Morning. The egg farms we sell housing equipment to still send someone down every aisle each day to find dead and sick hens. They want a tracked robot with a lifting camera mast that does the round and photographs the cages on both sides. I expect about 120 a year. It follows the magnetic strip already on their floors (30 mm wide) and reads the RFID tags beside it. It can't be wider than 650 mm, has to turn on the spot in 1.1 m at the row ends, and must go through a 1.8 m high doorway with the mast down. The lowest tier is centred 0.65 m above the floor, the highest 2.2 m.

Keep it under 150 kg so our fitters can get it up a ramp, and leave 2 kg for an extra instrument on top of the mast. It should travel at 0.25 m/s with the mast down; slower is fine with it up. Farms have 48 V chargers. Budget 220 W on average, and eight hours on a charge. One person has to be able to change the battery in the aisle. Expect dust, litter, ammonia and splashes: IP54. People share the aisles, so it must stop within 40 mm of touching anything, and the mast's crushing gaps should follow ISO 13854.

We're a sheet-metal and machining shop. The deburring tumbler only takes pieces up to 300 mm long, and I have nobody to dress edges by hand.

**Design reasoning**

**What the aisle and the doorway allow**

The tracks are 100 mm wide with their centrelines 480 mm apart, which makes the robot 580 mm wide. Bumper to bumper it is 790 mm long. When it turns on the spot, the rear corners of the tracks sweep the largest circle: 0.92 m with the idlers at full take-up.

A fixed mast that reaches 2.2 m can't pass a 1.8 m doorway. A folding one would need its own length of free aisle to lie down in. So the mast telescopes: 1,701 mm high when down, with a stroke of 825 mm.

**Eyes on every tier**

One camera a side, travelling up and down, would need 31 s to cover the 1.55 m between the outer tiers at 50 mm/s, at every bay. I use four cameras a side instead. Two stay on a fixed post, at 556 and 812 mm. Two ride on the stage, at 1,229 and 1,673 mm when it is down and 2,054 and 2,498 mm when it is up. Sixteen lamps on the mast and two on the side plates light the cages. No camera can stand between 812 and 1,229 mm, so a tier there depends on the field of view.

**Mast beside the cabinet**

The mast is 400 x 144 mm in plan. On the centreline it would leave about 86 mm of cabinet on each side, and the 24 V converter alone is 113 mm deep. So the mast goes flush with the right side, and the cabinet runs back beside it on the left in one useful bay. The door is on that side.

**Pushing the stage up**

Two 40 x 80 slotted aluminium profiles stand on a 10 mm foot and carry 15 mm profile rails. Two aluminium box columns, 50 x 100 x 2.5, run on four guide blocks. A belt would do the lifting, but if it broke it would drop the stage, so a 16 x 5 ball screw pushes it through an aluminium tube. The motor's brake holds it.

- Force: 0.64 N m x 2π x 0.9 / 5 mm = 720 N, against 135 N for the stage with its 2 kg instrument.
- Speed: 600 rpm x 5 mm = 50 mm/s.
- Buckling: taking the whole 2.2 m column as slender as the screw's 13 mm core, with pinned ends, π²EI/L² = 580 N. That covers the weight four times, but not the 720 N of the motor's rated torque in a jam, let alone its peak. So the lift driver limits the motor to 0.25 N m: 280 N, twice the weight and half the buckling load.

With the stage up, the top camera stands 993 mm above the upper guide blocks, which are only 260 mm from the lower ones. Play at the upper blocks shows nearly fivefold at the camera.

**Turning 150 kg on tracks**

Skidding round sets the torque. At 150 kg, with 409 mm of track on the floor and a friction of 1, the turning moment is 1,470 N x 0.409 / 4 = 150 N m. Over the 480 mm track spacing and a pitch radius of 114.6 mm, that asks 36 N m of each wheel. A 200 W servo gives 0.64 x 100 x 0.8 = 51 N m through a 100:1 reducer. At 25 rpm the robot does 0.3 m/s.

Two motors end to end would take 220 of the hull's 314 mm and leave 47 mm for each reducer. Right-angle reducers let the motors lie lengthwise instead.

The wheel overhangs. Its 25 mm steel shaft therefore runs in two 6205 bearings of its own, in an aluminium housing, so track pull bypasses the reducer. Acetal drums with 18 pockets drive the track's lugs. The pockets open inward, so the lugs push litter through. Six acetal rollers carry the rest of the track. There is no suspension.

**A hull that can stand in muck**

A welded tube frame would need a separate, sealed floor. One folded tub of 3 mm S355 has no seam underneath, and its drain has a one-way valve. A 5 mm steel deck closes it. The bars that tie the road axles together hang 5 mm above the floor, so water passes under them. The tag reader looks through a plastic-covered window, 36 mm above the ground. Guide sensors hang 37 mm above it at both ends.

**Battery and running time**

In a narrow aisle the pack can only come out at an end. It lies low at the rear and slides out on a plastic mat once the crossbar and rear panel are off: eight screws. It weighs 19 kg. Its 48 V x 40 Ah = 1,920 Wh lasts 8.7 h at 220 W. The robot turns for home at 25 % charge, after 6.5 h, and parks at 10 %, after 7.9 h.

**Stopping on touch**

A 45 mm deep contact edge at each end switches after 8 mm. From 0.3 m/s, a 20 ms delay and a ramp of 3.5 m/s² take 19 mm more; the edge has 25 left to give. Raising the stage lifts the centre of gravity by 14 kg x 0.825 m / 120 kg = 96 mm, so with the mast up the robot keeps to 0.15 m/s and a 1.5 m/s² ramp.

Two soft sensing pads hang 25 mm into the gap between post and stage. With the lower buffers straight on the mast's foot, that gap would close to 125 mm, 100 under the pads, where ISO 13854 asks 120 for an arm. The highest camera would stop 25 mm above the covers, which spares only a finger. So the buffers stand on 75 mm posts: the gap closes to 200 mm, and the covers get 100, a hand's bare minimum. Sensing edges also guard the feet of the columns. Stop buttons, edges and pads go straight to a safety relay, not through the controller.

**Making 120 a year**

That number doesn't pay for moulds or press tools. Sheet parts are laser-cut and folded; shafts, rollers and housings are turned; mast parts are sawn from bar, tube and profile, then drilled or milled. Small plates go through the tumbler; the longest, the side plates, are 297 mm. On longer ones, the edges that a hand meets get a 0.3 mm break by machine. The brake can't close the front mast cover's section, so one wing is welded on. Skins and mast frame are aluminium to save mass.

**Cables to a moving mast**

Only two cables reach the stage: a 5 mm Ethernet cable and a 6 mm control cable, in an energy chain of 50 mm radius. That is 10 and 8.3 cable diameters. Boxes on the stage spread them to cameras and lamps; the post has boxes and cables of its own. Motor drivers stay in the hull; converters, computer and controller board sit in the cabinet on rubber mounts.

**Assembly and service**

The welded hull gets its axles, electrical units and drives. The tracks are pushed on from the side before the outer wheel discs close them in. The driver shelf enters through the nose, then the deck goes on. The mast frame is built on a bench and bolted down; the post's strips, the columns, the stage's strips and the covers follow, then the cabinet, and the battery last. The rear mast covers come off sideways for switches and chain. Hatches in the left strips open onto plugs and the screw's grease port.

**Check against the brief**

- Width: met, 580 mm, and at most 650 mm with edges on the sides. Turning space: met, 0.92 m, and 1.02 m at that width. Doorway: met, 1,701 mm, and 1,751 mm with the deck raised for the larger battery. The head beam lies 20 mm lower, which then leaves 69 mm for the instrument on it, less what the longer buffer posts add to the lowered height; its height is to be checked.
- Tiers: camera heights met, 556 to 2,498 mm, and 606 to 2,548 mm on the higher deck. Coverage below 1,229 mm, or 1,279 on that deck, where the cameras are fixed, and sharpness with the mast up, to be tested. The cabinet cuts the view of the two lower left cameras to about 22 degrees ahead.
- Mass: met on estimate, 120 kg, 5 more for the larger battery and a little for the higher hull and the added edges; to be weighed.
- 2 kg on top: met for lifting, and two tapped M5 holes in the head beam, 50 mm apart, hold the instrument clear of the ranging sensor. A jam at the limited force, 280 N, is to be tested.
- Speed: met with the mast down, 0.3 m/s.
- 48 V: met in voltage. The farms' chargers must also suit lithium iron phosphate and have a pilot contact; to be checked. 220 W: to be tested; the listed loads take about 190 W, which leaves 30 for driving and losses.
- Eight hours: missed. The pack holds 8.7 h, but the reserve cuts that to 7.9 h, and the round to 6.5 h. Two packs of 25 Ah must replace it: 2,400 Wh x 0.75 / 220 W = 8.2 h. That is for new packs; at 80 % of their capacity, the usual end of life, they give 6.5 h, and eight would take 220 x 8 / 0.75 / 0.8 = 2,930 Wh. The real draw and the loss with age are to be checked, and the packs' size, with the deck's height, settled by them before release. At 12 kg each they lift more easily, but the motors leave no room beside or ahead of them. So they must lie one over the other and the deck go up 50 mm: a quarter of the present pack's 178 mm, and a second tray.
- Battery change by one person: to be tested, as two packs of 12 kg must be lifted, the lower one from 73 mm above the floor.
- Strip and tags: to be tested with the farms' own strip and tags. The reader sits on the centreline; how far beside the strip the tags lie is still to be asked.
- IP54: to be tested. The mast is open to drain and relies on sealed devices. Ammonia: not shown. The fan passes house air through the cabinet, and filter mats don't hold back gas; coated boards or closed cooling must be worked out.
- Stop within 40 mm: met at 27 mm across the 312 mm edges where the floor grips at 3.5 / 9.81 = 0.36; on litter, to be tested. Missed at the tracks, where 134 mm a side has no edge ahead or behind, along the sides when the robot turns, and for anything that hangs higher than the edges, 75 mm above the floor, or lies lower than their underside at 50 mm. Sensing edges must also guard the tracks' ends, the gap under the crossbars, both sides and, upright, the hull, cabinet and mast; their layout and a turning speed to suit have to be worked out. Even at 650 mm wide, the corners would sweep only 2 x √(395² + 325²) = 1,023 mm.
- ISO 13854: met between post and stage, where the buffers' posts leave 125 + 75 = 200 mm, and 175 mm under the pads. At the top, the 25 + 75 = 100 mm between the highest camera and the covers only equals the limit for a hand, with nothing for tolerances or the buffers' squeeze. The posts must be longer; by how much has to be worked out. At the column feet only 8 + 75 = 83 mm is left, so there it rests on sensing. Pads and edges are to be tested.
- No dressing by hand: open. The side plates fit the tumbler, but the machine for the longer edges isn't chosen, and the welded corner seams of cabinet and front mast cover need dressing too. Whether your shop has a machine for either is a question I still have to put to you.

The two packs, with their second tray and the higher deck and all that stands on it, the added sensing edges, the longer buffer posts and the protection from ammonia still have to be laid out. The model that follows doesn't have them, and I won't release it until they are in.

design.py (build123d, millimetres) builds the pieces and their assembly, and ends with product, the parts list, where each made piece names the folder of its shop programs. Part 1 of 5:

FILE: design.py
"""Tracked hen-house inspection robot with a lifting camera mast. +x is forward, -y the robot's right."""

import functools
import math

from build123d import *


# ---- Standard sizes
PITCH = {3: 0.5, 4: 0.7, 5: 0.8, 6: 1, 8: 1.25, 12: 1.75}
CLEAR = {3: 3.4, 4: 4.5, 5: 5.5, 6: 6.6, 8: 9, 12: 12.5}
CORE = {3: 2.5, 4: 3.3, 5: 4.2, 6: 5, 8: 6.8, 12: 10.2}
SINK = {4: 9, 5: 11.2, 6: 13.5, 8: 18}  # countersinks for ISO 10642
CLINCH = {3: (4.2, 6.3, 1.5), 4: (5.4, 7.9, 2), 5: (6.4, 8.7, 2), 6: (8.7, 11, 4), 8: (10.5, 12.7, 5.5)}  # shank, body, height
BEARINGS = {"6205": (25, 33.6, 52, 15), "6004": (20, 27, 42, 12), "7001": (12, 17.1, 28, 8), "698": (8, 11.5, 19, 6)}  # bore, inner ring, outside, width
PANEL_HOLE, BARREL_HOLE = 22.3, 18.3  # 22 mm push buttons, M18 sensor barrels
LEAD_IN, PLASTIC_PRESS, BARB = 0.5, 0.1, 0.3
EDGE_BREAK = 0.3  # on the cut edges of deck, panels, strips and covers that a hand meets; too small to draw
FOAM_T, FOAM_GAP = 3, 2  # gaskets are drawn free; those of door and pedestal are squeezed by a third
DOWEL_PRESS, DOWEL_SLIP, RIVET_NUT = 5.97, 6.03, (6, 9.5)  # reamed holes for 6 mm dowels; hole and length of an M4 rivet nut
LEAD_BUSH, HULL_BUSH, TRUNK_BUSH, ROOF_BUSH = (12, 7, 4), (12, 3, 14), (16, 8, 5), (16, 5, 3)  # slit cable bushes: hole, bore, length; the holes pass M8, M12 and RJ45 plugs
CHAIN_BUSH, BUSH_GRIP, SWITCH_BORES = (20, 0, 5), 0.6, (-4.5, 0, 4.5)  # these have a bore for each lead
CHAIN_HOLE = 28  # in the deck under the mast foot's bush, which holds the cables 5 clear of its edge
M8_PLUG, M12_PLUG, ELBOW = (8, 9.5, 32), (12, 14.5, 45), (12, 22.5)  # IEC 61076-2 plugs: thread, body, length; an angled M8 plug: height of its lead, reach
PLUG_NOSE, PORT_H, PORT_DEPTH = 6, 3, 8
WASHER = (8.4, 16, 1.6)  # ISO 7089 M8

# ---- Hull and deck
HULL_REAR, HULL_FRONT, HULL_HALF, HULL_BOTTOM, HULL_T = -299, 327, 160, 30, 3
DECK_Z, DECK_T, DECK_HALF = 270, 5, 288
HULL_TOP, HULL_IN, FLOOR_Z = DECK_Z - DECK_T, HULL_HALF - HULL_T, HULL_BOTTOM + HULL_T
PANEL_T = 3
NOSE_X, TAIL_X = HULL_FRONT + PANEL_T, HULL_REAR - PANEL_T
FLANGE_HALF = 187
DECK_CORNER = [(208, DECK_HALF), (314, 166), (NOSE_X, 166)]
DECK_SCREWS = [(x, s * 176) for x in (-280, -140, 0, 140, 280) for s in (-1, 1)]
PANEL_FOAM, PANEL_GAP, PANEL_SEAL_W = 5, 3, 4  # the end panels' gaskets are thick, and narrow along the top, where no screw holds the panel to its frame
FRAME_T, FRAME_FRONT, FRAME_REAR, PANEL_STANDOFF = 5, HULL_FRONT - PANEL_GAP, HULL_REAR + PANEL_GAP, 7.1
FRONT_WINDOW, REAR_WINDOW = (136, 62, 245), (133, 72, 257)  # half width, bottom, top: the geared motors come out in front, the battery behind
PANEL_SCREWS = [(s * 144, z) for z in (125, 252) for s in (-1, 1)]
HANDLES, HANDLE_SPAN, HANDLE_H = [(x, s * 228) for x in (-210, 178) for s in (-1, 1)], 96, 34
HANDLE_SCREWS = [(x + k * HANDLE_SPAN / 2, y) for x, y in HANDLES for k in (-1, 1)]
SIGNAL_WAY, POWER_WAY, WAY_D, WAY_COLLAR = (200, -70), (150, 70), 50, 10  # sealed cable entries under the cabinet
DRAIN_AT, DRAIN_D = (100, -60), 12

# ---- Crossbars, nose and tail; places on the panels are (y, z)
BAR_HALF, BAR_TOP, BAR_DEPTH, BAR_LEG, BAR_LIP, BAR_T = 156, 75, 34, 41, 25, 3
BAR_SCREWS = [(y, 43) for y in (-144, -108, 108, 144)]
BAR_WAYS = [(0, 52), (126, 44)]
ALU_BEND = 4  # inside radius in 3 mm aluminium
GUIDE_SIZE, GUIDE_X, GUIDE_SCREWS = (17, 180, 35), BAR_DEPTH / 2, (-70, 70)  # magnetic guide sensor
EDGE_SIZE, EDGE_WALL = (45, BAR_LIP), 2.5  # the hollow profile switches within 8 and gives 25 more before its walls have folded
DISPLAY_AT, DISPLAY_SIZE, DISPLAY_GLASS, DISPLAY_SCREWS = (0, 190), (122, 82), (92, 54), (152, 84)
NOSE_STOP, INLET_AT, NOSE_BUTTONS = (-120, 194), (114, 194), [(-62, 107), (62, 107)]
ISOLATOR_AT, TAIL_SONARS = (-95, 215), [(-100, 110), (100, 110)]
DOCK_Z, DOCK_SIZE, DOCK_SCREWS, DOCK_WAY, DOCK_GLAND = 160, (170, 40, 18), (-45, 45), -62, 14
DOCK_PAD, DOCK_PILOT, DOCK_RECESS = (40, 24, 2), (12, 24, 2), 6

# ---- Tracks and wheels; places on a side are (x, z), widths are measured out from the centre plane
TRACK_MID, TRACK_W, CARCASS, RIB_H, CORD = 240, 100, 8, 5, 2.6
RIBS, RIB_W, RIB_SWEEP = 78, 9, 34
LUGS, LUG_W, LUG_H, LUG_ROOT, LUG_TIP = 39, 20, 9, 14, 8  # 40 mm pitch
WHEEL_R, ROLLER_R = 112, 42
DRIVE = (219, WHEEL_R + CARCASS + RIB_H)
IDLER, IDLER_SLACK, IDLER_TAKE_UP = (-272, 191), 20, 15  # slack enough for the lugs to pass the rollers' rims
SLIDER, SLIDER_T = [(-36, 42), (24, 42), (24, -16), (50, -16), (50, -42), (-11, -42), (-36, 14)], 8  # about the idler's axis
SLIDER_BOLTS, SLIDER_SPIGOT = [(-4, 30), (22, -30)], 20  # the upper bolt takes the pull of the overhung idler
IDLER_BOLTS = [(IDLER[0] + x, IDLER[1] + z) for x, z in SLIDER_BOLTS]
IDLER_PLATE, IDLER_PLATE_T = [(FRAME_REAR + FRAME_T, 100), (-250, 100), (-203, 130), (-203, 258), (FRAME_REAR + FRAME_T, 258)], 6
ROAD_Z = ROLLER_R + CARCASS + RIB_H
ROAD = [(-190, ROAD_Z), (10, ROAD_Z)]
ROLLERS = [IDLER, *ROAD]
ROLLER_W, GROOVE_W, GROOVE_R, ROLLER_BORE, ROLLER_RECESS = 80, 22, 31, 36, 44
ROLLER_IN = TRACK_MID - ROLLER_W / 2
ROLLER_BEARINGS = (ROLLER_IN + 2, ROLLER_IN + 55)
AXLE_AF, AXLE_HEX, AXLE_STUD, AXLE_END, AXLE_SEAT = 28, 37, 22, 281, 19.98
CAP_NUT_D, CAP_NUT_T, CAP_NUT_HEAD, CAP_NUT_PINS, CAP_NUT_HOLE = 40, 14, 6, 15.5, 5
TIE_BAR, TIE_CLEAR, TIE_CHAMFER, SLEEVE_TUBE = (25, 30), 5, 2, (21, 25)  # the tie bars hang on the axles, and water runs under them to the drain
SHIM_T, SHIM_TAB = 1, 8  # chosen from 0.5 to 1.5 in steps of 0.1, to suit the tub as folded and coated
TIE_HALF, TIE_BOTTOM = HULL_IN - SHIM_T, FLOOR_Z + TIE_CLEAR
TIE_TOP = TIE_BOTTOM + TIE_BAR[1]
TENSION_OUT, TENSION_L = 180, 90  # the screw runs through the stop and pushes the idler's axle; a spanner reaches its lock nut between idler and side plate
TENSION_STOP, TENSION_STOP_X = (20, 20, 28), -220
SIDE_PLATE = [(-205, 220), (-205, 158), (-146, 70), (-128, 70), (-100, 98), (-20, 98), (28, 136), (62, 186), (92, 198), (92, 220)]
SIDE_PLATE_IN, SIDE_PLATE_T, POST_D, POST_THREAD = 262, 4, 16, 20
SIDE_POSTS = [(-141, 86), (-190, 165), (-37, 207), (21, 207), (77, 208)]
SIDE_LAMP, SIDE_LAMP_SCREWS = (-40, 151), (-20, 20)
PLATE_SADDLE, WALL_SADDLE, SADDLE_SIZE = (-55, 209), (-48, 112), (14, 14, 7)  # screws of the cable saddles

# ---- Track drives
MOTOR_SQUARE, MOTOR_SPIGOT, MOTOR_PCD, MOTOR_SHAFT, MOTOR_FLANGE = 60, 50, 70, 14, 8  # 60 mm servo flange
MOTOR_L, MOTOR_OUT, MOTOR_BACK, REDUCER_SIZE, REDUCER_HOLES, REDUCTION = 110, 75, 55, 70, (44, 36), 100
HOUSING_PILOT, HOUSING_FLANGE, HOUSING_D, HOUSING_PCD, HOUSING_IN, HOUSING_OUT, HOUSING_FLANGE_T = 62, 96, 64, 80, 153, 222, 8
DRIVE_PLATE_D, HOUSING_SEAT = 150, HULL_HALF + HULL_T
DRIVE_BEARINGS, RING_AT, SEAL_AT, RING_GROOVE = (156, 196), 211, 215, (55, 2.15)  # groove for DIN 472 52 x 2
SHAFT_IN, SHAFT_STUB, SHAFT_COLLAR, SHAFT_SEAT, SHAFT_OUT = 115, 20, 31, 25, 270.5
REDUCER_KEY, HUB_KEY = (6, 6, 28, 3.5, 134), (8, 7, 32, 4, 249)  # DIN 6885: width, height, length, depth in the shaft, place
HUB_IN, HUB_FLANGE, HUB_FLANGE_T, HUB_D, HUB_OUT, HUB_PCD, HUB_SCREWS = 230, 80, 8, 50, 271, 65, 6
DRUM_IN, DRUM_RECESS, POCKETS, POCKET_W, POCKET_R, POCKET_DEPTH = 205, 210, 18, 16.5, 109, 21  # the pockets open into the recess, and the lugs push litter through
DRUM_WEB, DRUM_OUT = HUB_IN + HUB_FLANGE_T, TRACK_MID + POCKET_DEPTH / 2
# ---- Face of the drive wheel
DISC_OUT, DISH_D, DISH_DEPTH, RIM_PCD, RIM_SCREWS, RIM_START = 275, 160, 12, 192, 10, 22
HUB_CAP_T, HUB_CAP_PCD = 4, 15
CLAMP_RING_T, DISC_RECESS = 3, (84, 7)

# ---- Battery and the units in the hull
BATTERY_SIZE, BATTERY_AT, TRAY_T, MAT_T = (290, 180, 178), (-120, 41), 2, 3
BATTERY_NOSE, BATTERY_PLAY, BATTERY_SOCKETS = 6, 1, (20, 40, 60)
TRAY_TOP = TIE_TOP + TRAY_T
BATTERY_TOP = TRAY_TOP + MAT_T + BATTERY_SIZE[2]
TRAY_LIP, TRAY_TAIL, TRAY_STOP, TRAY_FLARE, FLARE_ANGLE, FLARE_RELIEF = 20, 24, (150, 25), 33, 14, 8
KEEPER_X, KEEPER_Y, KEEPER_T, KEEPER_RAMP, KEEPER_SCREWS = (-288, 0), (0, 100), 10, (30, 6), (-240, -60)  # guides over the battery
BATTERY_BUFFER, BATTERY_BUFFERS = (25, 35), [(BATTERY_AT[1] + s * 31, 92) for s in (-1, 1)]  # on the rear panel, squeezed by 1
TRAY_SCREWS = [(x, y) for x, _ in ROAD for y in (-20, 100)]
SENSOR_BOX, BOX_PITCH, BOX_PORTS = (100, 36, 24), 18, (5, 2)  # its M8 ports look up
FLOOR_UNITS = {  # centre, turn, size
    "Main fuse": ((-265, -103), 90, (70, 30, 30)),
    "Fuse box": ((-223, -103), 90, (70, 36, 40)),
    "Contactor": ((-157, -103), 90, (60, 36, 50)),
    "Charge relay": ((-30, -103), 90, (70, 36, 40)),
    "Rear sensor box": ((100, 132), 0, SENSOR_BOX),
    "Front sensor box": ((282, 0), 90, SENSOR_BOX),
}
TAG_AT, TAG_READER, TAG_CLEAR = (190, 0), (80, 60, 22), 20  # the steel floor keeps this far from the tag reader's face
TAG_WINDOW = (TAG_READER[0] + 2 * TAG_CLEAR, TAG_READER[1] + 2 * TAG_CLEAR)
TAG_PLATE_T, TAG_RIM, TAG_RIM_HOLE = 3, 14, 3.6  # the rim's holes let the plastic grow with heat
TAG_PLACE = Pos(*TAG_AT, FLOOR_Z) * Rot(0, 0, 90)
SHELF_UNITS = {"Track driver": ((194, 34), 90, (120, 100, 36)), "Lift driver": ((194, -73), 0, (80, 66, 32))}  # the shelf comes out through the nose
SHELF_REAR, SHELF_FRONT, SHELF_HALF, SHELF_Z, SHELF_T, SHELF_LIP = 139, DRIVE[0] + REDUCER_SIZE / 2, 108, 165, 3, 32
SHELF_SCREWS = [(s * (MOTOR_OUT + k * REDUCER_HOLES[0] / 2), DRIVE[1] + REDUCER_HOLES[1] / 2) for s in (-1, 1) for k in (-1, 1)]
EAR, EAR_T, SOCKET_H = 12, 3, 5

# ---- Mast; u is along x and v along y from the mast's axis
MAST_X, MAST_Y = -102, -88
COVER_U, COVER_V, CHANNEL_U, SLOT_V, COVER_TOP, SKIN_T = 200, 72, 78, 24, 1555, 1.5
COLUMN_IN, COLUMN_U, COLUMN_V, COLUMN_WALL, COLUMN_BOTTOM, COLUMN_TOP = 95, 50, 100, 2.5, 375, 1690
LAMP_SIZE, LAMP_T, LAMP_TIP = 60, 22, 15
POST_LAMPS, STAGE_LAMPS = [(0, z) for z in (338, 493, 620, 747, 876)], [(0, z) for z in (1165, 1293, 1640)]
TOP_CAMERA = (54, 1673)  # with the stage down it ends 100 above the covers, which spares a hand (ISO 13854)
POST_CAMERAS, STAGE_CAMERAS = [(0, 556), (0, 812)], [(0, 1229), TOP_CAMERA]
RANGER_U = 28
FRONT_SCREWS, CAP_SCREW_V = range(327, COVER_TOP, 240), 62  # one row up the middle of the front cover, and a small screw in each top corner
# ---- Inside of the mast
STROKE, LEAD = 825, 5
PLATE_T, FOOT_U, FOOT_V = 10, 198, 66
FOOT_TOP, CAP_Z, COVER_BOTTOM = DECK_Z + PLATE_T, COVER_TOP - PLATE_T, DECK_Z + FOAM_GAP  # the covers end on the floor seal, and elsewhere let the mast drain
FOOT_SCREWS = [(u, s * 55) for u in (-130, 0, 130) for s in (-1, 1)]
FOOT_DOWELS, DOWEL_SLOT = [(u, 54) for u in (-160, 60)], 2  # the first places the foot; the second lies in a slot, and only sets its direction
PROFILE_U, PROFILE_V, SLOT_PITCH, SLOT_W, SLOT_LIP = 40, 80, 40, 8.2, 3  # 40 x 80 profile with 8 mm slots
UPRIGHT_U = COVER_U - SKIN_T - PROFILE_U / 2
UPRIGHT_FACE, RAIL_V = UPRIGHT_U - PROFILE_U / 2, SLOT_PITCH / 2
REAR_SCREWS = [(s * RAIL_V, z) for z in (330, 900, 1250, 1530) for s in (-1, 1)]
RAIL_Z, RAIL_L, RAIL_W, RAIL_H, RAIL_PITCH, RAIL_END = 300, 1240, 15, 12.5, 60, 20  # EG15 profile rail
RAIL_HOLES = range(RAIL_END, RAIL_L, RAIL_PITCH)
RAIL_SEAT, RAIL_SEAT_W = 1, RAIL_W + 0.05  # milled along the upright, square to its faced ends
BLOCKS, BLOCK_W, BLOCK_L, BLOCK_H, BLOCK_HOLES = (420, 680), 34, 57, 24, 26
SLOT_BAR = (14, 4)
SEAT_W, SEAT_L, SEAT_T = 35, 70, UPRIGHT_FACE + RAIL_SEAT - BLOCK_H - COLUMN_IN - COLUMN_WALL
BLOCK_WINDOW = (40, 76)  # the seats go in through them
STRIP_V, STRIP_T, STRIP_U, POST_TOP, HEAD_TOP = 20, 2, COLUMN_IN - 2, 915, 1681
ARM_GAP, POST_STRIP_U = 200, CHANNEL_U - 1  # the pads take 25 of it, and ISO 13854 asks 120 for an arm; the post's strips come out between the covers
STAGE_BOTTOM = POST_TOP + ARM_GAP
SKIRT_U, SKIRT_TAB, SKIRT_T, SKIRT_GAP = 74, (58, 22), 2, 2
POST_U, POST_T, POST_SCREWS, POST_FEET = 66, 12, (300, 418, 660, 900), (-10, 10)
LINK_SIZE, LINK_SCREWS, PAD_H = (33, 2 * STRIP_V, 25), (-7, 7), 25  # blocks that tie the stage's strips to its columns; safety pads under the lowest
LINK_U, LINKS = COLUMN_IN - LINK_SIZE[0], (STAGE_BOTTOM + LINK_SIZE[2] / 2, 1395, 1545)
COLUMN_EDGE, EDGE_GRIP = (14, 80, 12), 8  # sensing edge under each column's inner wall: width, length, depth; height of its lips
HEAD_T, HEAD_SCREWS, HEAD_BORE, HEAD_POCKET = 16, (-72, -40, 84), (9.5, 5.5), (7, 5)
INSTRUMENT_HOLES = (-75, -25)  # M5, for the extra instrument, which stands behind the ranging sensor
PLUG_PCD, PLUG_HOLES = 22, 8  # the head beam takes the pair of holes that brings the nut's nipple within 22.5 degrees of the grease port
PLUG_SCREWS = (-PLUG_PCD / 2, PLUG_PCD / 2)
YOKE_W, YOKE_H, YOKE_T, PIVOT, YOKE_SCREWS = 40, 14, 1.5, 14, (-10, 10)
LAMP_BACK, LAMP_TAIL, CAMERA_TAIL, LAMP_LANE, CAMERA_LANE = 8, (-24, -17, 8), (17, -16, -8), 9, 13
HUB_SIZE, HUB_U, POST_HUB, STAGE_HUB, HUB_FIXING = (30, 18, 96), 42, POST_SCREWS[1], LINKS[1], (-40, 40)  # camera hub in front of the screw, lamp box behind it
PORT_PITCH, STAGE_WAY = 14, 1275  # angled plugs on the face end 4 short of the hatch; straight plugs at the ends
HUB_V, TRUNK_U, TRUNK_V = HUB_SIZE[1] / 2 - STRIP_V, HUB_U + PORT_PITCH / 2, -10
HUB_WINDOW, HATCH_SIZE = (116, 76), (150, 82)
TUBE_D, TUBE_WALL, TUBE_THREAD, NUT_Z, NUT_L, NUT_NOSE, PLUG_T = 32, 4, 26, 371, 42, 12, 18
TUBE_PITCH, TUBE_Z, TUBE_TOP = 1.5, NUT_Z + NUT_L, HEAD_TOP - HEAD_T - PLUG_T
GUARD_D, GUARD_WALL, GUARD_Z, GUARD_TOP = 36, 1.5, DECK_Z + 5, TUBE_Z + STROKE + 12
WIPER_T, WIPER_GRIP, GUARD_CAP = 2, 0.2, (38.6, 8, 3)  # cap: outside, skirt, lip
GREASE_PORT, NIPPLE_Z, BREATHER = 20, 22, (35, 39, 30)  # at a lift of 25 the nut's nipple stands behind the port, which opens 37 degrees each way
GUIDE_RING_L = 9.5
SCREW_D, SCREW_TOP, SCREW_END, SCREW_NOSE = 16, 1328, 222, 8
THRUST_D, THRUST_CAVITY, THRUST_Z, THRUST_TOP, COLLAR_Z, LIFT_MOTOR_Z = 56, 36, 250, 272, 248, 186
PILOT_RELIEF = 0.3  # the thrust housing seats on its shoulder alone; its pilot ends this far short of the recess's floor, which keeps the bearings in
COUPLING_D, COUPLING_L, COUPLING_Z, COUPLING_SCREW = 30, 50, 189.5, 12
LIFT_WAY = (116, 72)  # opening in the deck
LUG_Z, LUG_T, LUG_SCREWS, LUG_SCREW_Z = 700, 3, (110, 128), 680
LOW_BUFFER, HIGH_BUFFER = (116.5, RAIL_V), (119, 61)
BUFFER_POST = (25, 75, 9)  # under each lower buffer: width, height, length of its M6 stud
FLAG_LOW, FLAG_H, FLAG_W, FLAG_TAIL = LUG_Z - 32, 21, 16, 64  # the tail holds the home switch on from the lower buffer up to a lift of HOME
SWITCH_SPOT, OVERRUN, HOME = 10, 3, 77  # a switch senses 10 above its screw, and is set in the upright's slot
SWITCHES = [z - SWITCH_SPOT for z in (FLAG_LOW - FLAG_TAIL + OVERRUN, FLAG_LOW - FLAG_TAIL + HOME, FLAG_LOW + FLAG_H + STROKE - OVERRUN)]  # lower limit, home, upper limit
SWITCH_WAY = (-UPRIGHT_U, -59)
# The energy chain lies behind the left rear cover; its u and v are measured toward that end and its right hand.
CHAIN_U, CHAIN_V, CHAIN_R, CHAIN_SIZE, CHAIN_WALL = 89, -60, 50, (14, 18), 2  # the radius is 10 diameters of the Ethernet cable and 8.3 of the control cable
CHAIN_LOW, CHAIN_FIXED, CHAIN_END, CHAIN_TAB, CHAIN_WAY = 395, 780, 30, 3, (147, -20)
CHAIN_BACK, MOVING_SCREWS, FIXED_SCREW = CHAIN_U + 2 * CHAIN_R, [(110, CHAIN_LOW + z) for z in (7, CHAIN_END - 7)], (UPRIGHT_U, CHAIN_FIXED - 11)

# ---- Cabinet; places on the console are (y, distance down the slope)
CABINET_TOP, CREST_X, SLOPE = 963, 122, 40
BROW_Z = CABINET_TOP - (NOSE_X - CREST_X) * math.tan(math.radians(SLOPE))
NOTCH_GAP = 1.8  # squeezes the mast seals by 40 % under the roof, and by 27 % on the cover's round corners
CABINET_REAR, NOTCH_X, NOTCH_Y = MAST_X + CHANNEL_U, MAST_X + COVER_U + NOTCH_GAP, MAST_Y + COVER_V + NOTCH_GAP
SKIN_IN, CABINET_FLANGE = HULL_HALF - SKIN_T, 12
SCREEN_AT, SCREEN_SIZE, SCREEN_GLASS, SCREEN_BODY, SCREEN_SCREWS = (0, 182), (196, 130), (158, 94), (174, 108), (186, 90)
CONSOLE_STOP, SELECTOR, SOUNDER = (-116, 70), (-38, 74), (112, 70)
ANTENNAS, ANTENNA_H = [(110, -120), (110, -68)], 104
PROBE_AT, FRONT_SONARS = (0, 717), [(-41, 489), (41, 489)]
SIDE_PANEL_INSET, SIDE_WINDOW_INSET = 14, 42
CLEAT_Z = 300
SIDE_PANEL_SCREWS = [(127, CLEAT_Z), (302, CLEAT_Z), (127, 608), (127, 898), (302, 608), (302, 772)]
CLEATS = [(-1, x) for x, _ in SIDE_PANEL_SCREWS[:2]] + [(1, 10), (1, 302)]  # side and x of the angles that hold the cabinet
CLEAT_W, CLEAT_H, CLEAT_T, CLEAT_FOOT, CLEAT_HOLE = 24, 42, 2, 26, 14
CLEAT_SCREWS = [(x, s * (SKIN_IN - CLEAT_T - CLEAT_HOLE)) for s, x in CLEATS]
DOME_X, DOME_Z, DOME_BASE, DOME_R, DOME_EYE, DOME_PCD, DOME_SLOT = 188, 965, (105, 99, 48), 43, 1043, 80, 44
DOME_SCREWS = [(DOME_PCD / 2 * math.cos(math.radians(a)), DOME_PCD / 2 * math.sin(math.radians(a))) for a in (0, 105, -105)]
PEDESTAL, PEDESTAL_T, PEDESTAL_SCREWS, DOME_WAY = (127, 164, 38), 8, [(y, s) for y in (-27, 27) for s in (20, 40)], 150
DOME_BORE, ROOF_WAY = 16, (0, 31)  # they pass an RJ45 plug
PEDESTAL_FOOT, PEDESTAL_SEAL = 9, (5, 50)  # four feet set the squeeze of its gasket, which lies between these distances down the slope
# ---- Left side, back and inside of the cabinet
DOOR_WINDOW, DOOR_AT, DOOR_LAP, HINGE_X, HINGE_Y, HINGES, LOCKS_AT = (270, 440), (155, 540), 12, 3, 169, (390, 690), [(268, 400), (268, 680)]
DOOR_T, DOOR_SEAL_W, MAST_SEAL_W, MAST_SEAL_TOP = 3, 4, 12, CABINET_TOP + 1
LOCK_HANDLE, CAM_HALF, CAM_FLAT, CAM_RISE = 60, 14, 3, 2
DOOR_FACE = HULL_HALF + FOAM_GAP + DOOR_T
HINGE_SCREWS = (-12, 32), (-14, 14)  # across from the pin, along it
FAN_AT, FAN_HOLES, VENT_AT, RELEASE_AT = (72, 860), 71.5, (72, 380), (72, 770)
FAN_DEPTH, FAN_WIRE, FAN_RINGS = 25, 1.6, (14, 22, 30, 38)
RACK_X, RACK_Y, RACK_Z, RACK_TOP, RACK_T, RACK_BASE, RACK_RIB = (7.5, 285), 12, 290, 750, 3, 135, 22
RACK_MOUNTS = [(x, y) for x in (30, 263) for y in (38, 118)]
RACK_STAY = (-2, 725)  # (y, z) of the rubber mount that steadies the rack's top
RACK_WAY, RACK_WAY_SIZE = (190, 556), (110, 30)
DIN_Z, DIN_X, DIN_SCREWS = 430, (14, 280), (40, 147, 254)  # 35 mm top-hat rail
DIN_UNITS = {"Converter 24V": (40, (40, 125, 113)), "Converter 12V": (82, (32, 125, 102)), "Terminal block": (144, (80, 70, 55)), "Safety relay": (206.5, (45, 99, 113)), "Network switch": (251.5, (45, 105, 80))}
END_CLAMP, END_CLAMPS = (6, 45, 32), (17, 63, 101, 277)
RACK_UNITS = {"Computer": ((150, 665), 1, (190, 130, 55)), "Radio": ((165, 675), -1, (100, 70, 26))}
IMU_AT, IMU_SIZE = (85, 80), (36, 36, 20)
BOARD_AT, BOARD_SIZE, BOARD_T, BOARD_CORNER, STANDOFF = (195, 470), (140, 100), 1.6, 3, 12
BOARD_HOLES = [(x, s * y) for x, y in ((-65, 45), (0, 30), (65, 45)) for s in (-1, 1)]
BOARD_PLUGS = {"Supply": (-48, -41), "Drives": (-27, -41), "Boxes": (32, -41), "Lamps": (-60, -8), "IMU": (-60, 18), "Fan": (-52, 41), "Computer": (-37, 41),
               "Selector": (-21, 41), "Sounder": (-9, 41), "Climate": (7, 41), "Right sonar": (27, 41), "Left sonar": (47, 41), "Relay": (3, -41), "Ranger": (60, -15)}

RIGHT, LEFT = -1, 1
SIDES = (RIGHT, LEFT)
UP, DOWN, FLIP = (0, 0, 1), (0, 0, -1), Rot(180, 0, 0)
FOOTED = (Align.CENTER, Align.CENTER, Align.MIN)
HANGING = (Align.CENTER, Align.CENTER, Align.MAX)


# ======== Sketches and patterns that several pieces use
def outline(points, plane=Plane.XY, radius=0):
    """A closed outline through the points, with rounded corners."""
    turn = sum(a[0] * b[1] - a[1] * b[0] for a, b in zip(points, points[1:] + points[:1]))
    with BuildSketch(plane) as sketch:
        Polygon(*(points if turn > 0 else points[::-1]), align=None)
        if radius:
            fillet(sketch.vertices(), radius)
    return sketch.sketch


def half_section(points):
    """The (radius, z) half section of a round piece."""
    return outline(points, Plane.XZ)


def folded(points, t, plane=Plane.XY, inside=None):
    """The section of a folded sheet about its middle line; the inside radius is one thickness unless given."""
    with BuildSketch(plane) as sketch:
        with BuildLine():
            FilletPolyline(*points, radius=(inside or t) + t / 2)
        trace(line_width=t)
    return sketch.sketch


def ring_section(bore, outside, length, edge=0.3):
    """The half section of a ring with broken edges."""
    a, b = bore / 2, outside / 2
    return [(a + edge, 0), (b - edge, 0), (b, edge), (b, length - edge), (b - edge, length), (a + edge, length), (a, length - edge), (a, edge)]


def circle_of(diameter, count, start=0):
    return [(diameter / 2 * math.cos(a), diameter / 2 * math.sin(a)) for a in (math.radians(start + 360 * k / count) for k in range(count))]


def corners(width, height, at=(0, 0)):
    return [(at[0] + i * width / 2, at[1] + j * height / 2) for i in (-1, 1) for j in (-1, 1)]


def facing(point, way, across=None):
    """A place at the point whose z axis looks along way."""
    return Location(Plane(origin=point, x_dir=across, z_dir=way))


def on_side(side, at, out):
    """A place (x, z) on the right or left side, looking outward."""
    return facing((at[0], side * out, at[1]), (0, side, 0), (1, 0, 0))


def on_end(way, at, x):
    """A place (y, z) on a front (1) or rear (-1) face."""
    return facing((x, *at), (way, 0, 0), (0, way, 0))


def on_console(at, lift=0):
    a = math.radians(SLOPE)
    crest = facing((CREST_X, 0, CABINET_TOP), (math.sin(a), 0, math.cos(a)), (0, 1, 0))
    return crest * Pos(at[0], -at[1], lift)


def in_mast(points):
    return [(MAST_X + u, MAST_Y + v) for u, v in points]


def tapped(d, depth):
    """A blind tapped hole, with its core drilled three pitches deeper."""
    CounterBoreHole(CORE[d] / 2, d / 2, depth, depth + math.ceil(3 * PITCH[d]))


def ear_holes(size):
    """The fixing holes in the two ears of a boxed unit."""
    x = size[0] / 2 + EAR / 2
    return corners(2 * x, size[1] - 20) if size[1] > 62 else [(-x, 0), (x, 0)]


def unit_place(name):
    at, turn, _ = {**FLOOR_UNITS, **SHELF_UNITS}[name]
    return Pos(*at, FLOOR_Z if name in FLOOR_UNITS else SHELF_Z + SHELF_T) * Rot(0, 0, turn)


def unit_fixings(units):
    return [unit_place(name) * Pos(*p) for name, unit in units.items() for p in ear_holes(unit[2])]


def tag_plate_holes():
    """At the corners of the reader plate's rim, and in the middle of its sides."""
    length, width = (side + TAG_RIM for side in TAG_WINDOW)
    return corners(length, width) + [(s * length / 2, 0) for s in SIDES] + [(0, s * width / 2) for s in SIDES]


def flange(length, height, t, foot):
    """A leg folded up along x, its inner face on y = 0 and its foot toward -y."""
    with BuildPart() as leg:
        extrude(folded([(-foot, t / 2), (t / 2, t / 2), (t / 2, height)], t, Plane.YZ), length / 2, both=True)
    return leg.part


def rack_place(name):
    at, side, _ = RACK_UNITS[name]
    return facing((at[0], RACK_Y + RACK_T * (side > 0), at[1]), (0, side, 0), (1, 0, 0))


def loop_ways(wheels):
    """For a band round wheels (x, y, radius), taken anticlockwise: the outward angle of each straight run."""
    pairs = zip(wheels, wheels[1:] + wheels[:1])
    return [math.atan2(b[1] - a[1], b[0] - a[0]) - math.acos((a[2] - b[2]) / math.dist(a[:2], b[:2])) for a, b in pairs]


def loop_line(wheels, out):
    """The closed line of a band at a distance out from the wheels' rims."""
    ways = loop_ways(wheels)
    spot = lambda w, a: (w[0] + (w[2] + out) * math.cos(a), w[1] + (w[2] + out) * math.sin(a))
    edges = []
    for k, wheel in enumerate(wheels):
        wrap = (ways[k] - ways[k - 1]) % math.tau
        edges.append(Edge.make_three_point_arc(*(spot(wheel, ways[k - 1] + wrap * f) for f in (0, 0.5, 1))))
        edges.append(Edge.make_line(spot(wheel, ways[k]), spot(wheels[(k + 1) % len(wheels)], ways[k])))
    return edges


def band(wheels, thickness):
    return Face(Wire(loop_line(wheels, thickness)), [Wire(loop_line(wheels, 0))])


def cabinet_side(rear, inset=0):
    """The (x, z) outline of a cabinet side that begins at rear, drawn in by inset."""
    a = math.radians(SLOPE)
    crest, brow = CREST_X - inset * math.tan(a / 2), BROW_Z - inset * math.tan(math.pi / 4 - a / 2)
    points = [(rear + inset, DECK_Z + inset), (NOSE_X - inset, DECK_Z + inset), (NOSE_X - inset, brow)]
    if rear + inset + 12 < crest:
        return points + [(crest, CABINET_TOP - inset), (rear + inset, CABINET_TOP - inset)]
    return points + [(rear + inset, brow + (NOSE_X - rear - 2 * inset) * math.tan(a))]


def device_place(side, at, tip=0):
    """A lamp's or camera's pivot on a strip, in the mast's frame; the left ones hang upside down, but for the top camera, whose lead passes under the head beam."""
    return on_side(side, at, STRIP_V + STRIP_T + PIVOT) * Rot(side * tip, 0, 180 * ((side, at) == (LEFT, TOP_CAMERA)))


def lead_way(side, at):
    """Where the leads of the lamp or camera at (u, z) pass its strip."""
    tail = (device_place(side, at) * Pos(LAMP_TAIL if at in POST_LAMPS + STAGE_LAMPS else CAMERA_TAIL)).position
    return tail.X, tail.Z


# ======== Hull
def make_hull_tub():
    y, low, high = HULL_HALF - HULL_T / 2, HULL_BOTTOM + HULL_T / 2, HULL_TOP - HULL_T / 2
    with BuildPart() as tub:
        extrude(folded([(-FLANGE_HALF, high), (-y, high), (-y, low), (y, low), (y, high), (FLANGE_HALF, high)], HULL_T, Plane.YZ.offset(HULL_REAR)), HULL_FRONT - HULL_REAR, dir=(1, 0, 0))
        for s in SIDES:  # the flanges follow the deck's corners
            extrude(outline([(x, s * v) for x, v in DECK_CORNER + [(NOSE_X, DECK_HALF)]], Plane.XY.offset(HULL_TOP)), -HULL_T, mode=Mode.SUBTRACT)
        with Locations(*[(*p, HULL_TOP) for p in DECK_SCREWS]):
            Hole(CLINCH[6][0] / 2, HULL_T)
        with BuildSketch(Plane.XZ):
            with Locations(*ROAD):
                Circle(CLEAR[12] / 2)
            with Locations(*SIDE_POSTS, *IDLER_BOLTS):
                Circle(CLEAR[8] / 2)
            with Locations(WALL_SADDLE):
                Circle(CLEAR[6] / 2)
            with Locations(SIDE_LAMP):
                Circle(HULL_BUSH[0] / 2)
            with Locations(DRIVE):
                Circle(HOUSING_PILOT / 2 + 0.2)
                with Locations(*circle_of(HOUSING_PCD, 4, 45)):
                    Circle(CLEAR[6] / 2)
        extrude(amount=HULL_HALF, both=True, mode=Mode.SUBTRACT)
        with Locations(*unit_fixings(FLOOR_UNITS), *[TAG_PLACE * Pos(*p) for p in tag_plate_holes()]):
            Hole(1.5, HULL_T)
        with Locations((*DRAIN_AT, FLOOR_Z)):
            Hole(DRAIN_D / 2, HULL_T)
        with BuildSketch(Plane(TAG_PLACE)):
            RectangleRounded(*TAG_WINDOW, 5)
        extrude(amount=-HULL_T, mode=Mode.SUBTRACT)
    return tub.part


def make_reader_plate():  # closes the floor's window and carries the tag reader, which reads through it
    with BuildPart() as plate:
        with BuildSketch():
            RectangleRounded(*[side + 2 * TAG_RIM for side in TAG_WINDOW], TAG_RIM / 2)
        extrude(amount=TAG_PLATE_T)
        with Locations(*tag_plate_holes()):
            Hole(TAG_RIM_HOLE / 2)
        with Locations(*ear_holes(TAG_READER)):
            Hole(CLEAR[3] / 2)
    return plate.part


def make_idler_plate():  # doubles the wall behind the idler's slider and takes its bolts
    with BuildPart() as plate:
        extrude(outline(IDLER_PLATE, radius=3), IDLER_PLATE_T)
        with Locations(*IDLER_BOLTS):
            Hole(4)
    return plate.part


def make_tension_stop():
    with BuildPart() as stop:
        Box(*TENSION_STOP, align=(Align.MIN, Align.CENTER, Align.MIN))
        with Locations(facing((0, 0, TENSION_OUT - HULL_HALF), (-1, 0, 0))):
            Hole(4)
    return stop.part


def make_drive_plate():  # doubles the wall under the bearing housing
    with BuildPart() as plate:
        Cylinder(DRIVE_PLATE_D / 2, HULL_T, align=FOOTED)
        Hole(HOUSING_PILOT / 2 + 0.2)
        with Locations(*circle_of(HOUSING_PCD, 4, 45)):
            Hole(CLEAR[6] / 2)
    return plate.part


def end_frame(way, thickness, top_width=None):
    """The frame in the hull's front (1) or rear (-1) end, or the gasket on it."""
    half, low, high = FRONT_WINDOW if way > 0 else REAR_WINDOW
    if top_width:
        high = HULL_TOP - top_width
    with BuildPart() as frame:
        with BuildSketch() as face:
            with Locations((0, (FLOOR_Z + HULL_TOP) / 2)):
                Rectangle(2 * HULL_IN, HULL_TOP - FLOOR_Z)
            fillet(face.vertices().group_by(Axis.Y)[0], HULL_T)
            with Locations((0, (low + high) / 2)):
                RectangleRounded(2 * half, high - low, 5, mode=Mode.SUBTRACT)
        extrude(amount=thickness)
        with Locations(*PANEL_SCREWS, *BAR_SCREWS):
            Hole(PANEL_STANDOFF / 2)
        with Locations(*[(way * y, z) for y, z in BAR_WAYS]):
            Hole(HULL_BUSH[0] / 2)
    return frame.part


def make_front_frame():
    return end_frame(1, FRAME_T)


def make_rear_frame():
    return end_frame(-1, FRAME_T)


def make_nose_gasket():
    return end_frame(1, PANEL_FOAM, PANEL_SEAL_W)


def make_rear_gasket():
    return end_frame(-1, PANEL_FOAM, PANEL_SEAL_W)


def end_panel_face(way):
    with BuildSketch() as face:
        with Locations((0, (HULL_BOTTOM + HULL_TOP) / 2)):
            Rectangle(2 * HULL_HALF, HULL_TOP - HULL_BOTTOM)
        fillet(face.vertices().group_by(Axis.Y)[0], 2 * HULL_T)
        with Locations(*PANEL_SCREWS, *BAR_SCREWS):
            Circle(CLEAR[4] / 2, mode=Mode.SUBTRACT)
        with Locations(*[(way * y, z) for y, z in BAR_WAYS]):
            Circle(HULL_BUSH[0] / 2, mode=Mode.SUBTRACT)
    return face.sketch


def make_nose_panel():
    with BuildPart() as panel:
        extrude(end_panel_face(1), PANEL_T)
        with Locations(NOSE_STOP, INLET_AT, *NOSE_BUTTONS):
            Hole(PANEL_HOLE / 2)
        with Locations(*corners(*DISPLAY_SCREWS, DISPLAY_AT)):
            Hole(CLEAR[4] / 2)
        with BuildSketch():
            with Locations(DISPLAY_AT):
                RectangleRounded(DISPLAY_SIZE[0] + 0.6, DISPLAY_SIZE[1] + 0.6, 3)
        extrude(amount=PANEL_T, mode=Mode.SUBTRACT)
    return panel.part


def make_rear_panel():
    with BuildPart() as panel:
        extrude(end_panel_face(-1), PANEL_T)
        with Locations(ISOLATOR_AT):
            Hole(PANEL_HOLE / 2)
        with Locations(*TAIL_SONARS):
            Hole(BARREL_HOLE / 2)
        with Locations(*BATTERY_BUFFERS):
            Hole(CLEAR[6] / 2)
        with Locations((DOCK_WAY, DOCK_Z)):
            Hole(DOCK_GLAND / 2 + 0.25)
        with Locations(*[(y, DOCK_Z) for y in DOCK_SCREWS]):
            Hole(CLEAR[4] / 2)
    return panel.part


def make_crossbar():
    h = BAR_T / 2
    with BuildPart() as bar:
        extrude(folded([(h, -BAR_LEG), (h, -h), (BAR_DEPTH - h, -h), (BAR_DEPTH - h, -BAR_LIP)], BAR_T, Plane.XZ, ALU_BEND), BAR_HALF, both=True)
        with Locations(*[on_end(1, (y, z - BAR_TOP), 0) for y, z in BAR_SCREWS]):
            Hole(CLEAR[4] / 2, BAR_T)
        with Locations(*[on_end(1, (y, z - BAR_TOP), 0) for y, z in BAR_WAYS]):
            Hole(HULL_BUSH[0] / 2, BAR_T)
        with Locations(*[(GUIDE_X, y) for y in GUIDE_SCREWS]):
            Hole(CLEAR[4] / 2, BAR_T)
    return bar.part


def make_deck():
    with BuildPart() as deck:
        side = [(TAIL_X, DECK_HALF), *DECK_CORNER]
        extrude(outline([(x, -y) for x, y in side] + side[::-1], radius=3), DECK_T)
        with Locations(*DECK_SCREWS, *HANDLE_SCREWS):
            Hole(CLEAR[6] / 2)
        with Locations(*in_mast(FOOT_SCREWS)):
            Hole(CLINCH[8][0] / 2)
        with Locations(*in_mast(FOOT_DOWELS)):
            Hole(DOWEL_PRESS / 2)
        with Locations(*CLEAT_SCREWS, *RACK_MOUNTS):
            Hole(CLINCH[6][0] / 2)
        with Locations(*[(x, y) for y in KEEPER_Y for x in KEEPER_SCREWS]):
            Hole(CLEAR[4] / 2)
        with Locations(SIGNAL_WAY, POWER_WAY):
            Hole(WAY_D / 2)
        with Locations(*in_mast([SWITCH_WAY])):
            Hole(TRUNK_BUSH[0] / 2)
        with Locations(*in_mast([(-CHAIN_WAY[0], -CHAIN_WAY[1])])):
            Hole(CHAIN_HOLE / 2)
        with BuildSketch():
            with Locations((MAST_X, MAST_Y)):
                RectangleRounded(*LIFT_WAY, 6)
        extrude(amount=DECK_T, mode=Mode.SUBTRACT)
    return deck.part


def make_battery_tray():  # the battery slides in between flared lips, up to the front lip
    nose, half, a = BATTERY_SIZE[0] / 2, BATTERY_SIZE[1] / 2 + BATTERY_PLAY, math.radians(FLARE_ANGLE)
    rear, front, throat = -nose - TRAY_TAIL, nose - 2 * TRAY_T, 13 - nose
    with BuildPart() as tray:
        with Locations((rear, 0)):
            Box(front - rear, 2 * (half - 2 * TRAY_T), TRAY_T, align=(Align.MIN, Align.CENTER, Align.MIN))
        with Locations(Pos(nose, 0) * Rot(0, 0, -90)):
            add(flange(*TRAY_STOP, TRAY_T, 10))
        for s in SIDES:
            with Locations(Pos((throat + FLARE_RELIEF + front) / 2, s * half) * Rot(0, 0, 90 - 90 * s)):
                add(flange(front - throat - FLARE_RELIEF, TRAY_LIP, TRAY_T, 10))
            with Locations(Pos(throat - TRAY_FLARE / 2 * math.cos(a), s * (half + TRAY_FLARE / 2 * math.sin(a))) * Rot(0, 0, 90 - s * (90 + FLARE_ANGLE))):
                add(flange(TRAY_FLARE, TRAY_LIP, TRAY_T, 16))
        with Locations(*[(x - BATTERY_AT[0], y - BATTERY_AT[1]) for x, y in TRAY_SCREWS]):
            Hole(CLEAR[5] / 2)
    return tray.part


def make_battery_mat():  # the sliding face, kept in place by the tray screws' heads
    with BuildPart() as mat:
        with BuildSketch():
            with Locations((-(TRAY_TAIL + MAT_T) / 2, 0)):
                RectangleRounded(BATTERY_SIZE[0] + TRAY_TAIL - MAT_T, BATTERY_SIZE[1] - 4, 5)
        extrude(amount=MAT_T)
        with Locations(*[(x - BATTERY_AT[0], y - BATTERY_AT[1]) for x, y in TRAY_SCREWS]):
            Hole(5.25)
    return mat.part


def make_battery_guide():  # under the deck; it keeps the battery level while it is drawn out
    (rear, front), (ramp, rise), low = KEEPER_X, KEEPER_RAMP, BATTERY_TOP + BATTERY_PLAY
    with BuildPart() as guide:
        extrude(outline([(rear, HULL_TOP), (rear, low + rise), (rear + ramp, low), (front, low), (front, HULL_TOP)]), KEEPER_T)
        with Locations(*[facing((x, HULL_TOP, KEEPER_T / 2), (0, 1, 0)) for x in KEEPER_SCREWS]):
            Hole(2)
    return guide.part


def make_driver_shelf():  # screwed to the reducers from the nose
    x, z = SHELF_FRONT + SHELF_T / 2, SHELF_Z + SHELF_T / 2
    with BuildPart() as shelf:
        extrude(folded([(SHELF_REAR, z), (x, z), (x, SHELF_Z - SHELF_LIP)], SHELF_T, Plane.XZ, ALU_BEND), SHELF_HALF, both=True)
        with Locations(*[on_end(1, at, SHELF_FRONT) for at in SHELF_SCREWS]):
            Hole(CLEAR[5] / 2, SHELF_T)
        with Locations(*unit_fixings(SHELF_UNITS)):
            Hole(CLINCH[4][0] / 2, SHELF_T)
    return shelf.part


# ======== Running gear
def make_tie_bar():  # about the road rollers' axis; the chamfers lead it in
    with BuildPart() as bar:
        with Locations((0, 0, TIE_BOTTOM - ROAD_Z)):
            Box(TIE_BAR[0], 2 * TIE_HALF, TIE_BAR[1], align=FOOTED)
        chamfer(bar.edges().filter_by(Axis.X).group_by(Axis.Z)[0], TIE_CHAMFER)
        with Locations(*[on_side(s, (0, 0), TIE_HALF) for s in SIDES]):
            tapped(12, 22)
        with Locations(*[(0, y, TIE_TOP - ROAD_Z) for x, y in TRAY_SCREWS if x == ROAD[0][0]]):
            tapped(5, 12)
    return bar.part


def make_tie_shim():  # dropped over the axle's stud, between tie bar and wall, before the axle is tightened
    with BuildPart() as shim:
        with BuildSketch():
            with Locations((0, TIE_BOTTOM + TIE_CHAMFER - ROAD_Z)):
                RectangleRounded(TIE_BAR[0], TIE_BAR[1] - TIE_CHAMFER + SHIM_TAB, 2, align=(Align.CENTER, Align.MIN))
            with Locations((0, -TIE_BAR[1] / 2)):
                SlotCenterToCenter(TIE_BAR[1], CLEAR[12], rotation=90, mode=Mode.SUBTRACT)
        extrude(amount=SHIM_T)
    return shim.part


def make_slider():  # carries the idler's axle on the outside of the hull
    with BuildPart() as slider:
        extrude(outline(SLIDER, radius=4), SLIDER_T)
        Hole(SLIDER_SPIGOT / 2 + 0.1)
        with BuildSketch():
            with Locations(*[(x + (IDLER_TAKE_UP - IDLER_SLACK) / 2, z) for x, z in SLIDER_BOLTS]):
                SlotCenterToCenter(IDLER_SLACK + IDLER_TAKE_UP, CLEAR[8])
        extrude(amount=SLIDER_T, mode=Mode.SUBTRACT)
    return slider.part

def axle_section(idler=False):
    """From the M12 stud in the hull, or the spigot in the slider, to the M12 x 1 thread of the cap nut; z = 0 on the hull's wall."""
    shoulder, seat_end = ROLLER_BEARINGS[0] - HULL_HALF, ROLLER_BEARINGS[1] + BEARINGS["6004"][3] - 0.5 - HULL_HALF
    r, collar, spigot, end, corner, foot = AXLE_SEAT / 2, SLEEVE_TUBE[1] / 2, SLIDER_SPIGOT / 2, AXLE_END - HULL_HALF, 16.5, SLIDER_T * idler
    root = [(0, 1), (spigot - LEAD_IN, 1), (spigot, 1 + LEAD_IN), (spigot, foot)] if idler else [(0, -AXLE_STUD), (4.8, -AXLE_STUD), (6, 1.2 - AXLE_STUD), (6, -3), (4.7, -3), (4.7, 0)]
    return [*root, (13.5, foot), (corner, foot + 1.7), (corner, AXLE_HEX - 1.7), (13.5, AXLE_HEX), (collar, AXLE_HEX), (collar, shoulder),
            (r, shoulder), (r, seat_end - LEAD_IN), (r - LEAD_IN, seat_end), (5.2, seat_end), (5.2, seat_end + 2), (6, seat_end + 2), (6, end - 0.7), (5.3, end), (0, end)]


def hexagon_axle(idler):
    with BuildPart() as axle:
        revolve(half_section(axle_section(idler)), Axis.Z)
        with BuildSketch():
            RegularPolygon(AXLE_AF / 2, 6, major_radius=False)
        extrude(amount=AXLE_END, both=True, mode=Mode.INTERSECT)
    return axle.part


def make_stub_axle():
    return hexagon_axle(False)


def make_idler_axle():
    """Welded to its slider. At a jammed track, 2300 N, the bearing seat bears 110 MPa."""
    return hexagon_axle(True)


def roller_section():
    _, _, seat, width = BEARINGS["6004"]
    first, second = (z - ROLLER_IN for z in ROLLER_BEARINGS)
    a, b, r, recess = (ROLLER_W - GROOVE_W) / 2, (ROLLER_W + GROOVE_W) / 2, (seat - PLASTIC_PRESS) / 2, second + width + 1
    return [(r + LEAD_IN, 0), (ROLLER_R - 2, 0), (ROLLER_R, 2), (ROLLER_R, a), (GROOVE_R, a), (GROOVE_R, b), (ROLLER_R, b), (ROLLER_R, ROLLER_W - 2), (ROLLER_R - 2, ROLLER_W),
            (ROLLER_RECESS / 2, ROLLER_W), (ROLLER_RECESS / 2, recess), (r + LEAD_IN, recess), (r, recess - LEAD_IN), (r, second), (ROLLER_BORE / 2, second),
            (ROLLER_BORE / 2, first + width), (r, first + width), (r, LEAD_IN)]


def make_roller():
    with BuildPart() as roller:
        revolve(half_section(roller_section()), Axis.Z)
    return roller.part


def roller_sleeve_section():
    return ring_section(*SLEEVE_TUBE, ROLLER_BEARINGS[1] - ROLLER_BEARINGS[0] - BEARINGS["6004"][3])


def make_roller_sleeve():
    with BuildPart() as sleeve:
        revolve(half_section(roller_sleeve_section()), Axis.Z)
    return sleeve.part


def cap_nut_section():
    r, collar, boss = CAP_NUT_D / 2, SLEEVE_TUBE[1] / 2, CAP_NUT_T - CAP_NUT_HEAD
    return [(6, 0), (collar, 0), (collar, boss), (r - 0.3, boss), (r, boss + 0.3), (r, CAP_NUT_T - 1), (r - 1, CAP_NUT_T), (6, CAP_NUT_T)]


def make_cap_nut():
    with BuildPart() as nut:
        revolve(half_section(cap_nut_section()), Axis.Z)
        with PolarLocations(CAP_NUT_PINS, 4, 45):  # for a pin spanner
            Hole(CAP_NUT_HOLE / 2)
    return nut.part


def make_side_plate():
    with BuildPart() as plate:
        extrude(outline(SIDE_PLATE, radius=8), SIDE_PLATE_T)
        with Locations(*SIDE_POSTS):
            Hole(CLEAR[8] / 2)
        with Locations(SIDE_LAMP):
            Hole(HULL_BUSH[0] / 2)
        with Locations(PLATE_SADDLE):
            Hole(CLEAR[6] / 2)
        with Locations(*[(SIDE_LAMP[0] + x, SIDE_LAMP[1]) for x in SIDE_LAMP_SCREWS]):
            Hole(CLEAR[4] / 2)
    return plate.part


def side_post_section():
    r, length = POST_D / 2, SIDE_PLATE_IN - HULL_HALF
    return [(0, 0), (r - LEAD_IN, 0), (r, LEAD_IN), (r, length - LEAD_IN), (r - LEAD_IN, length), (0, length)]


def make_side_post():
    with BuildPart() as post:
        revolve(half_section(side_post_section()), Axis.Z)
        with Locations(Pos(0, 0, SIDE_PLATE_IN - HULL_HALF), FLIP):
            tapped(8, POST_THREAD)
    return post.part


# ======== Track drives; z runs outward along the axle
def housing_section():
    r, flange, length = BEARINGS["6205"][2] / 2, HOUSING_SEAT - HOUSING_IN, HOUSING_OUT - HOUSING_IN
    lip, groove, pilot = DRIVE_BEARINGS[0] - HOUSING_IN, RING_AT - HOUSING_IN, HOUSING_PILOT / 2 - 0.02
    return [(22, 0), (pilot - LEAD_IN, 0), (pilot, LEAD_IN), (pilot, flange), (HOUSING_FLANGE / 2, flange), (HOUSING_FLANGE / 2, flange + HOUSING_FLANGE_T - LEAD_IN), (HOUSING_FLANGE / 2 - LEAD_IN, flange + HOUSING_FLANGE_T),
            (HOUSING_D / 2, flange + HOUSING_FLANGE_T), (HOUSING_D / 2, length - 1), (HOUSING_D / 2 - 1, length), (r + LEAD_IN, length), (r, length - 1),
            (r, groove + RING_GROOVE[1]), (RING_GROOVE[0] / 2, groove + RING_GROOVE[1]), (RING_GROOVE[0] / 2, groove), (r, groove), (r, lip), (22, lip)]


def make_bearing_housing():
    with BuildPart() as housing:
        revolve(half_section(housing_section()), Axis.Z)
        with Locations(*circle_of(HOUSING_PCD, 4, 45)):
            Hole(CLEAR[6] / 2)
    return housing.part


def shaft_section():
    stub, seat, length = SHAFT_STUB / 2 - 0.01, SHAFT_SEAT / 2, SHAFT_OUT - SHAFT_IN
    first, collar, second = DRIVE_BEARINGS[0] - 1 - SHAFT_IN, DRIVE_BEARINGS[0] + BEARINGS["6205"][3] - SHAFT_IN, DRIVE_BEARINGS[1] - SHAFT_IN
    return [(0, 0), (stub - 1, 0), (stub, 1), (stub, first), (seat - LEAD_IN, first), (seat, first + LEAD_IN), (seat, collar), (SHAFT_COLLAR / 2, collar),
            (SHAFT_COLLAR / 2, second), (seat, second), (seat, length - 1), (seat - 1, length), (0, length)]


def make_drive_shaft():
    with BuildPart() as shaft:
        revolve(half_section(shaft_section()), Axis.Z)
        for (width, _, length, depth, at), d in ((REDUCER_KEY, SHAFT_STUB), (HUB_KEY, SHAFT_SEAT)):
            with BuildSketch(Plane.YZ.offset(d / 2 - depth)):
                with Locations((0, at - SHAFT_IN)):
                    SlotOverall(length, width, rotation=90)
            extrude(amount=depth, mode=Mode.SUBTRACT)
        with Locations(*[(*p, SHAFT_OUT - SHAFT_IN) for p in circle_of(HUB_CAP_PCD, 4, 45)]):
            tapped(4, 10)
    return shaft.part


def seal_sleeve_section():
    return ring_section(SHAFT_SEAT + 0.05, 32, HUB_IN - RING_AT, LEAD_IN)


def make_seal_sleeve():
    with BuildPart() as sleeve:
        revolve(half_section(seal_sleeve_section()), Axis.Z)
    return sleeve.part


def hub_section():
    r, boss, length = SHAFT_SEAT / 2 + 0.01, HUB_D / 2 - 0.02, HUB_OUT - HUB_IN
    return [(r + LEAD_IN, 0), (HUB_FLANGE / 2 - LEAD_IN, 0), (HUB_FLANGE / 2, LEAD_IN), (HUB_FLANGE / 2, HUB_FLANGE_T), (boss, HUB_FLANGE_T), (boss, length - LEAD_IN), (boss - LEAD_IN, length), (r, length), (r, LEAD_IN)]


HUB_KEYWAY = SHAFT_SEAT / 2 + 3.3


def make_wheel_hub():
    with BuildPart() as hub:
        revolve(half_section(hub_section()), Axis.Z)
        Box(HUB_KEYWAY, HUB_KEY[0], HUB_OUT - HUB_IN, align=(Align.MIN, Align.CENTER, Align.MIN), mode=Mode.SUBTRACT)
        with Locations(*circle_of(HUB_PCD, HUB_SCREWS, 30)):
            Hole(3)
    return hub.part


def drum_section():
    web, length, r = DRUM_WEB - DRUM_IN, DRUM_OUT - DRUM_IN, HUB_D / 2 + 0.03
    return [(DRUM_RECESS / 2, 0), (WHEEL_R - 2, 0), (WHEEL_R, 2), (WHEEL_R, length), (r, length), (r, web + 1), (r + 1, web), (DRUM_RECESS / 2, web)]


def make_sprocket_drum():
    length = DRUM_OUT - DRUM_IN
    with BuildPart() as drum:
        revolve(half_section(drum_section()), Axis.Z)
        with BuildSketch(Plane.XY.offset(length)):  # pockets for the track's lugs
            with PolarLocations(POCKET_R + 5, POCKETS, 90):
                SlotCenterToCenter(10, POCKET_W)
        extrude(amount=-POCKET_DEPTH, mode=Mode.SUBTRACT)
        with Locations(*circle_of(HUB_PCD, HUB_SCREWS, 30)):
            Hole(CLEAR[6] / 2)
        with Locations(*circle_of(RIM_PCD, RIM_SCREWS, RIM_START)):
            Hole(2.5)
    return drum.part


def make_clamp_ring():  # spreads the hub screws' load on the drum
    with BuildPart() as ring:
        Cylinder(HUB_FLANGE / 2, CLAMP_RING_T, align=FOOTED)
        Hole(HUB_D / 2 + 0.2)
        with Locations(*circle_of(HUB_PCD, HUB_SCREWS, 30)):
            Hole(CLEAR[6] / 2)
    return ring.part


def disc_section():
    length, r, recess, deep = DISC_OUT - DRUM_OUT, HUB_D / 2 + 0.1, DISC_RECESS[0] / 2, DISC_RECESS[1]
    return [(recess, 0), (WHEEL_R - 1, 0), (WHEEL_R, 1), (WHEEL_R, length - 2), (WHEEL_R - 2, length), (DISH_D / 2 + 2, length), (DISH_D / 2 - 2, length - DISH_DEPTH), (r, length - DISH_DEPTH), (r, deep), (recess, deep)]


def make_wheel_disc():
    with BuildPart() as disc:
        revolve(half_section(disc_section()), Axis.Z)
        with Locations(*circle_of(RIM_PCD, RIM_SCREWS, RIM_START)):
            Hole(CLEAR[5] / 2)
    return disc.part


def hub_cap_section():
    return [(0, 0), (HUB_D / 2 - 0.3, 0), (HUB_D / 2, 0.3), (HUB_D / 2, HUB_CAP_T - 1), (HUB_D / 2 - 1, HUB_CAP_T), (0, HUB_CAP_T)]


def make_hub_cap():
    with BuildPart() as cap:
        revolve(half_section(hub_cap_section()), Axis.Z)
        with Locations(*circle_of(HUB_CAP_PCD, 4, 45)):
            Hole(CLEAR[4] / 2)
    return cap.part


# ======== Fixed mast
def foot_face():
    with BuildSketch() as face:
        Rectangle(2 * FOOT_U, 2 * FOOT_V)
        with Locations((SWITCH_WAY[0], -FOOT_V)):  # notch for the switches' leads
            RectangleRounded(20, 34, 8, mode=Mode.SUBTRACT)
        fillet([v for v in face.vertices() if abs(v.Y) > FOOT_V - 0.1], 3)
        with Locations(*[(s * TRUNK_U, TRUNK_V) for s in SIDES]):
            Circle(TRUNK_BUSH[0] / 2, mode=Mode.SUBTRACT)
        with Locations((-CHAIN_WAY[0], -CHAIN_WAY[1])):
            Circle(CHAIN_BUSH[0] / 2, mode=Mode.SUBTRACT)
        Circle(11.5, mode=Mode.SUBTRACT)
    return face.sketch
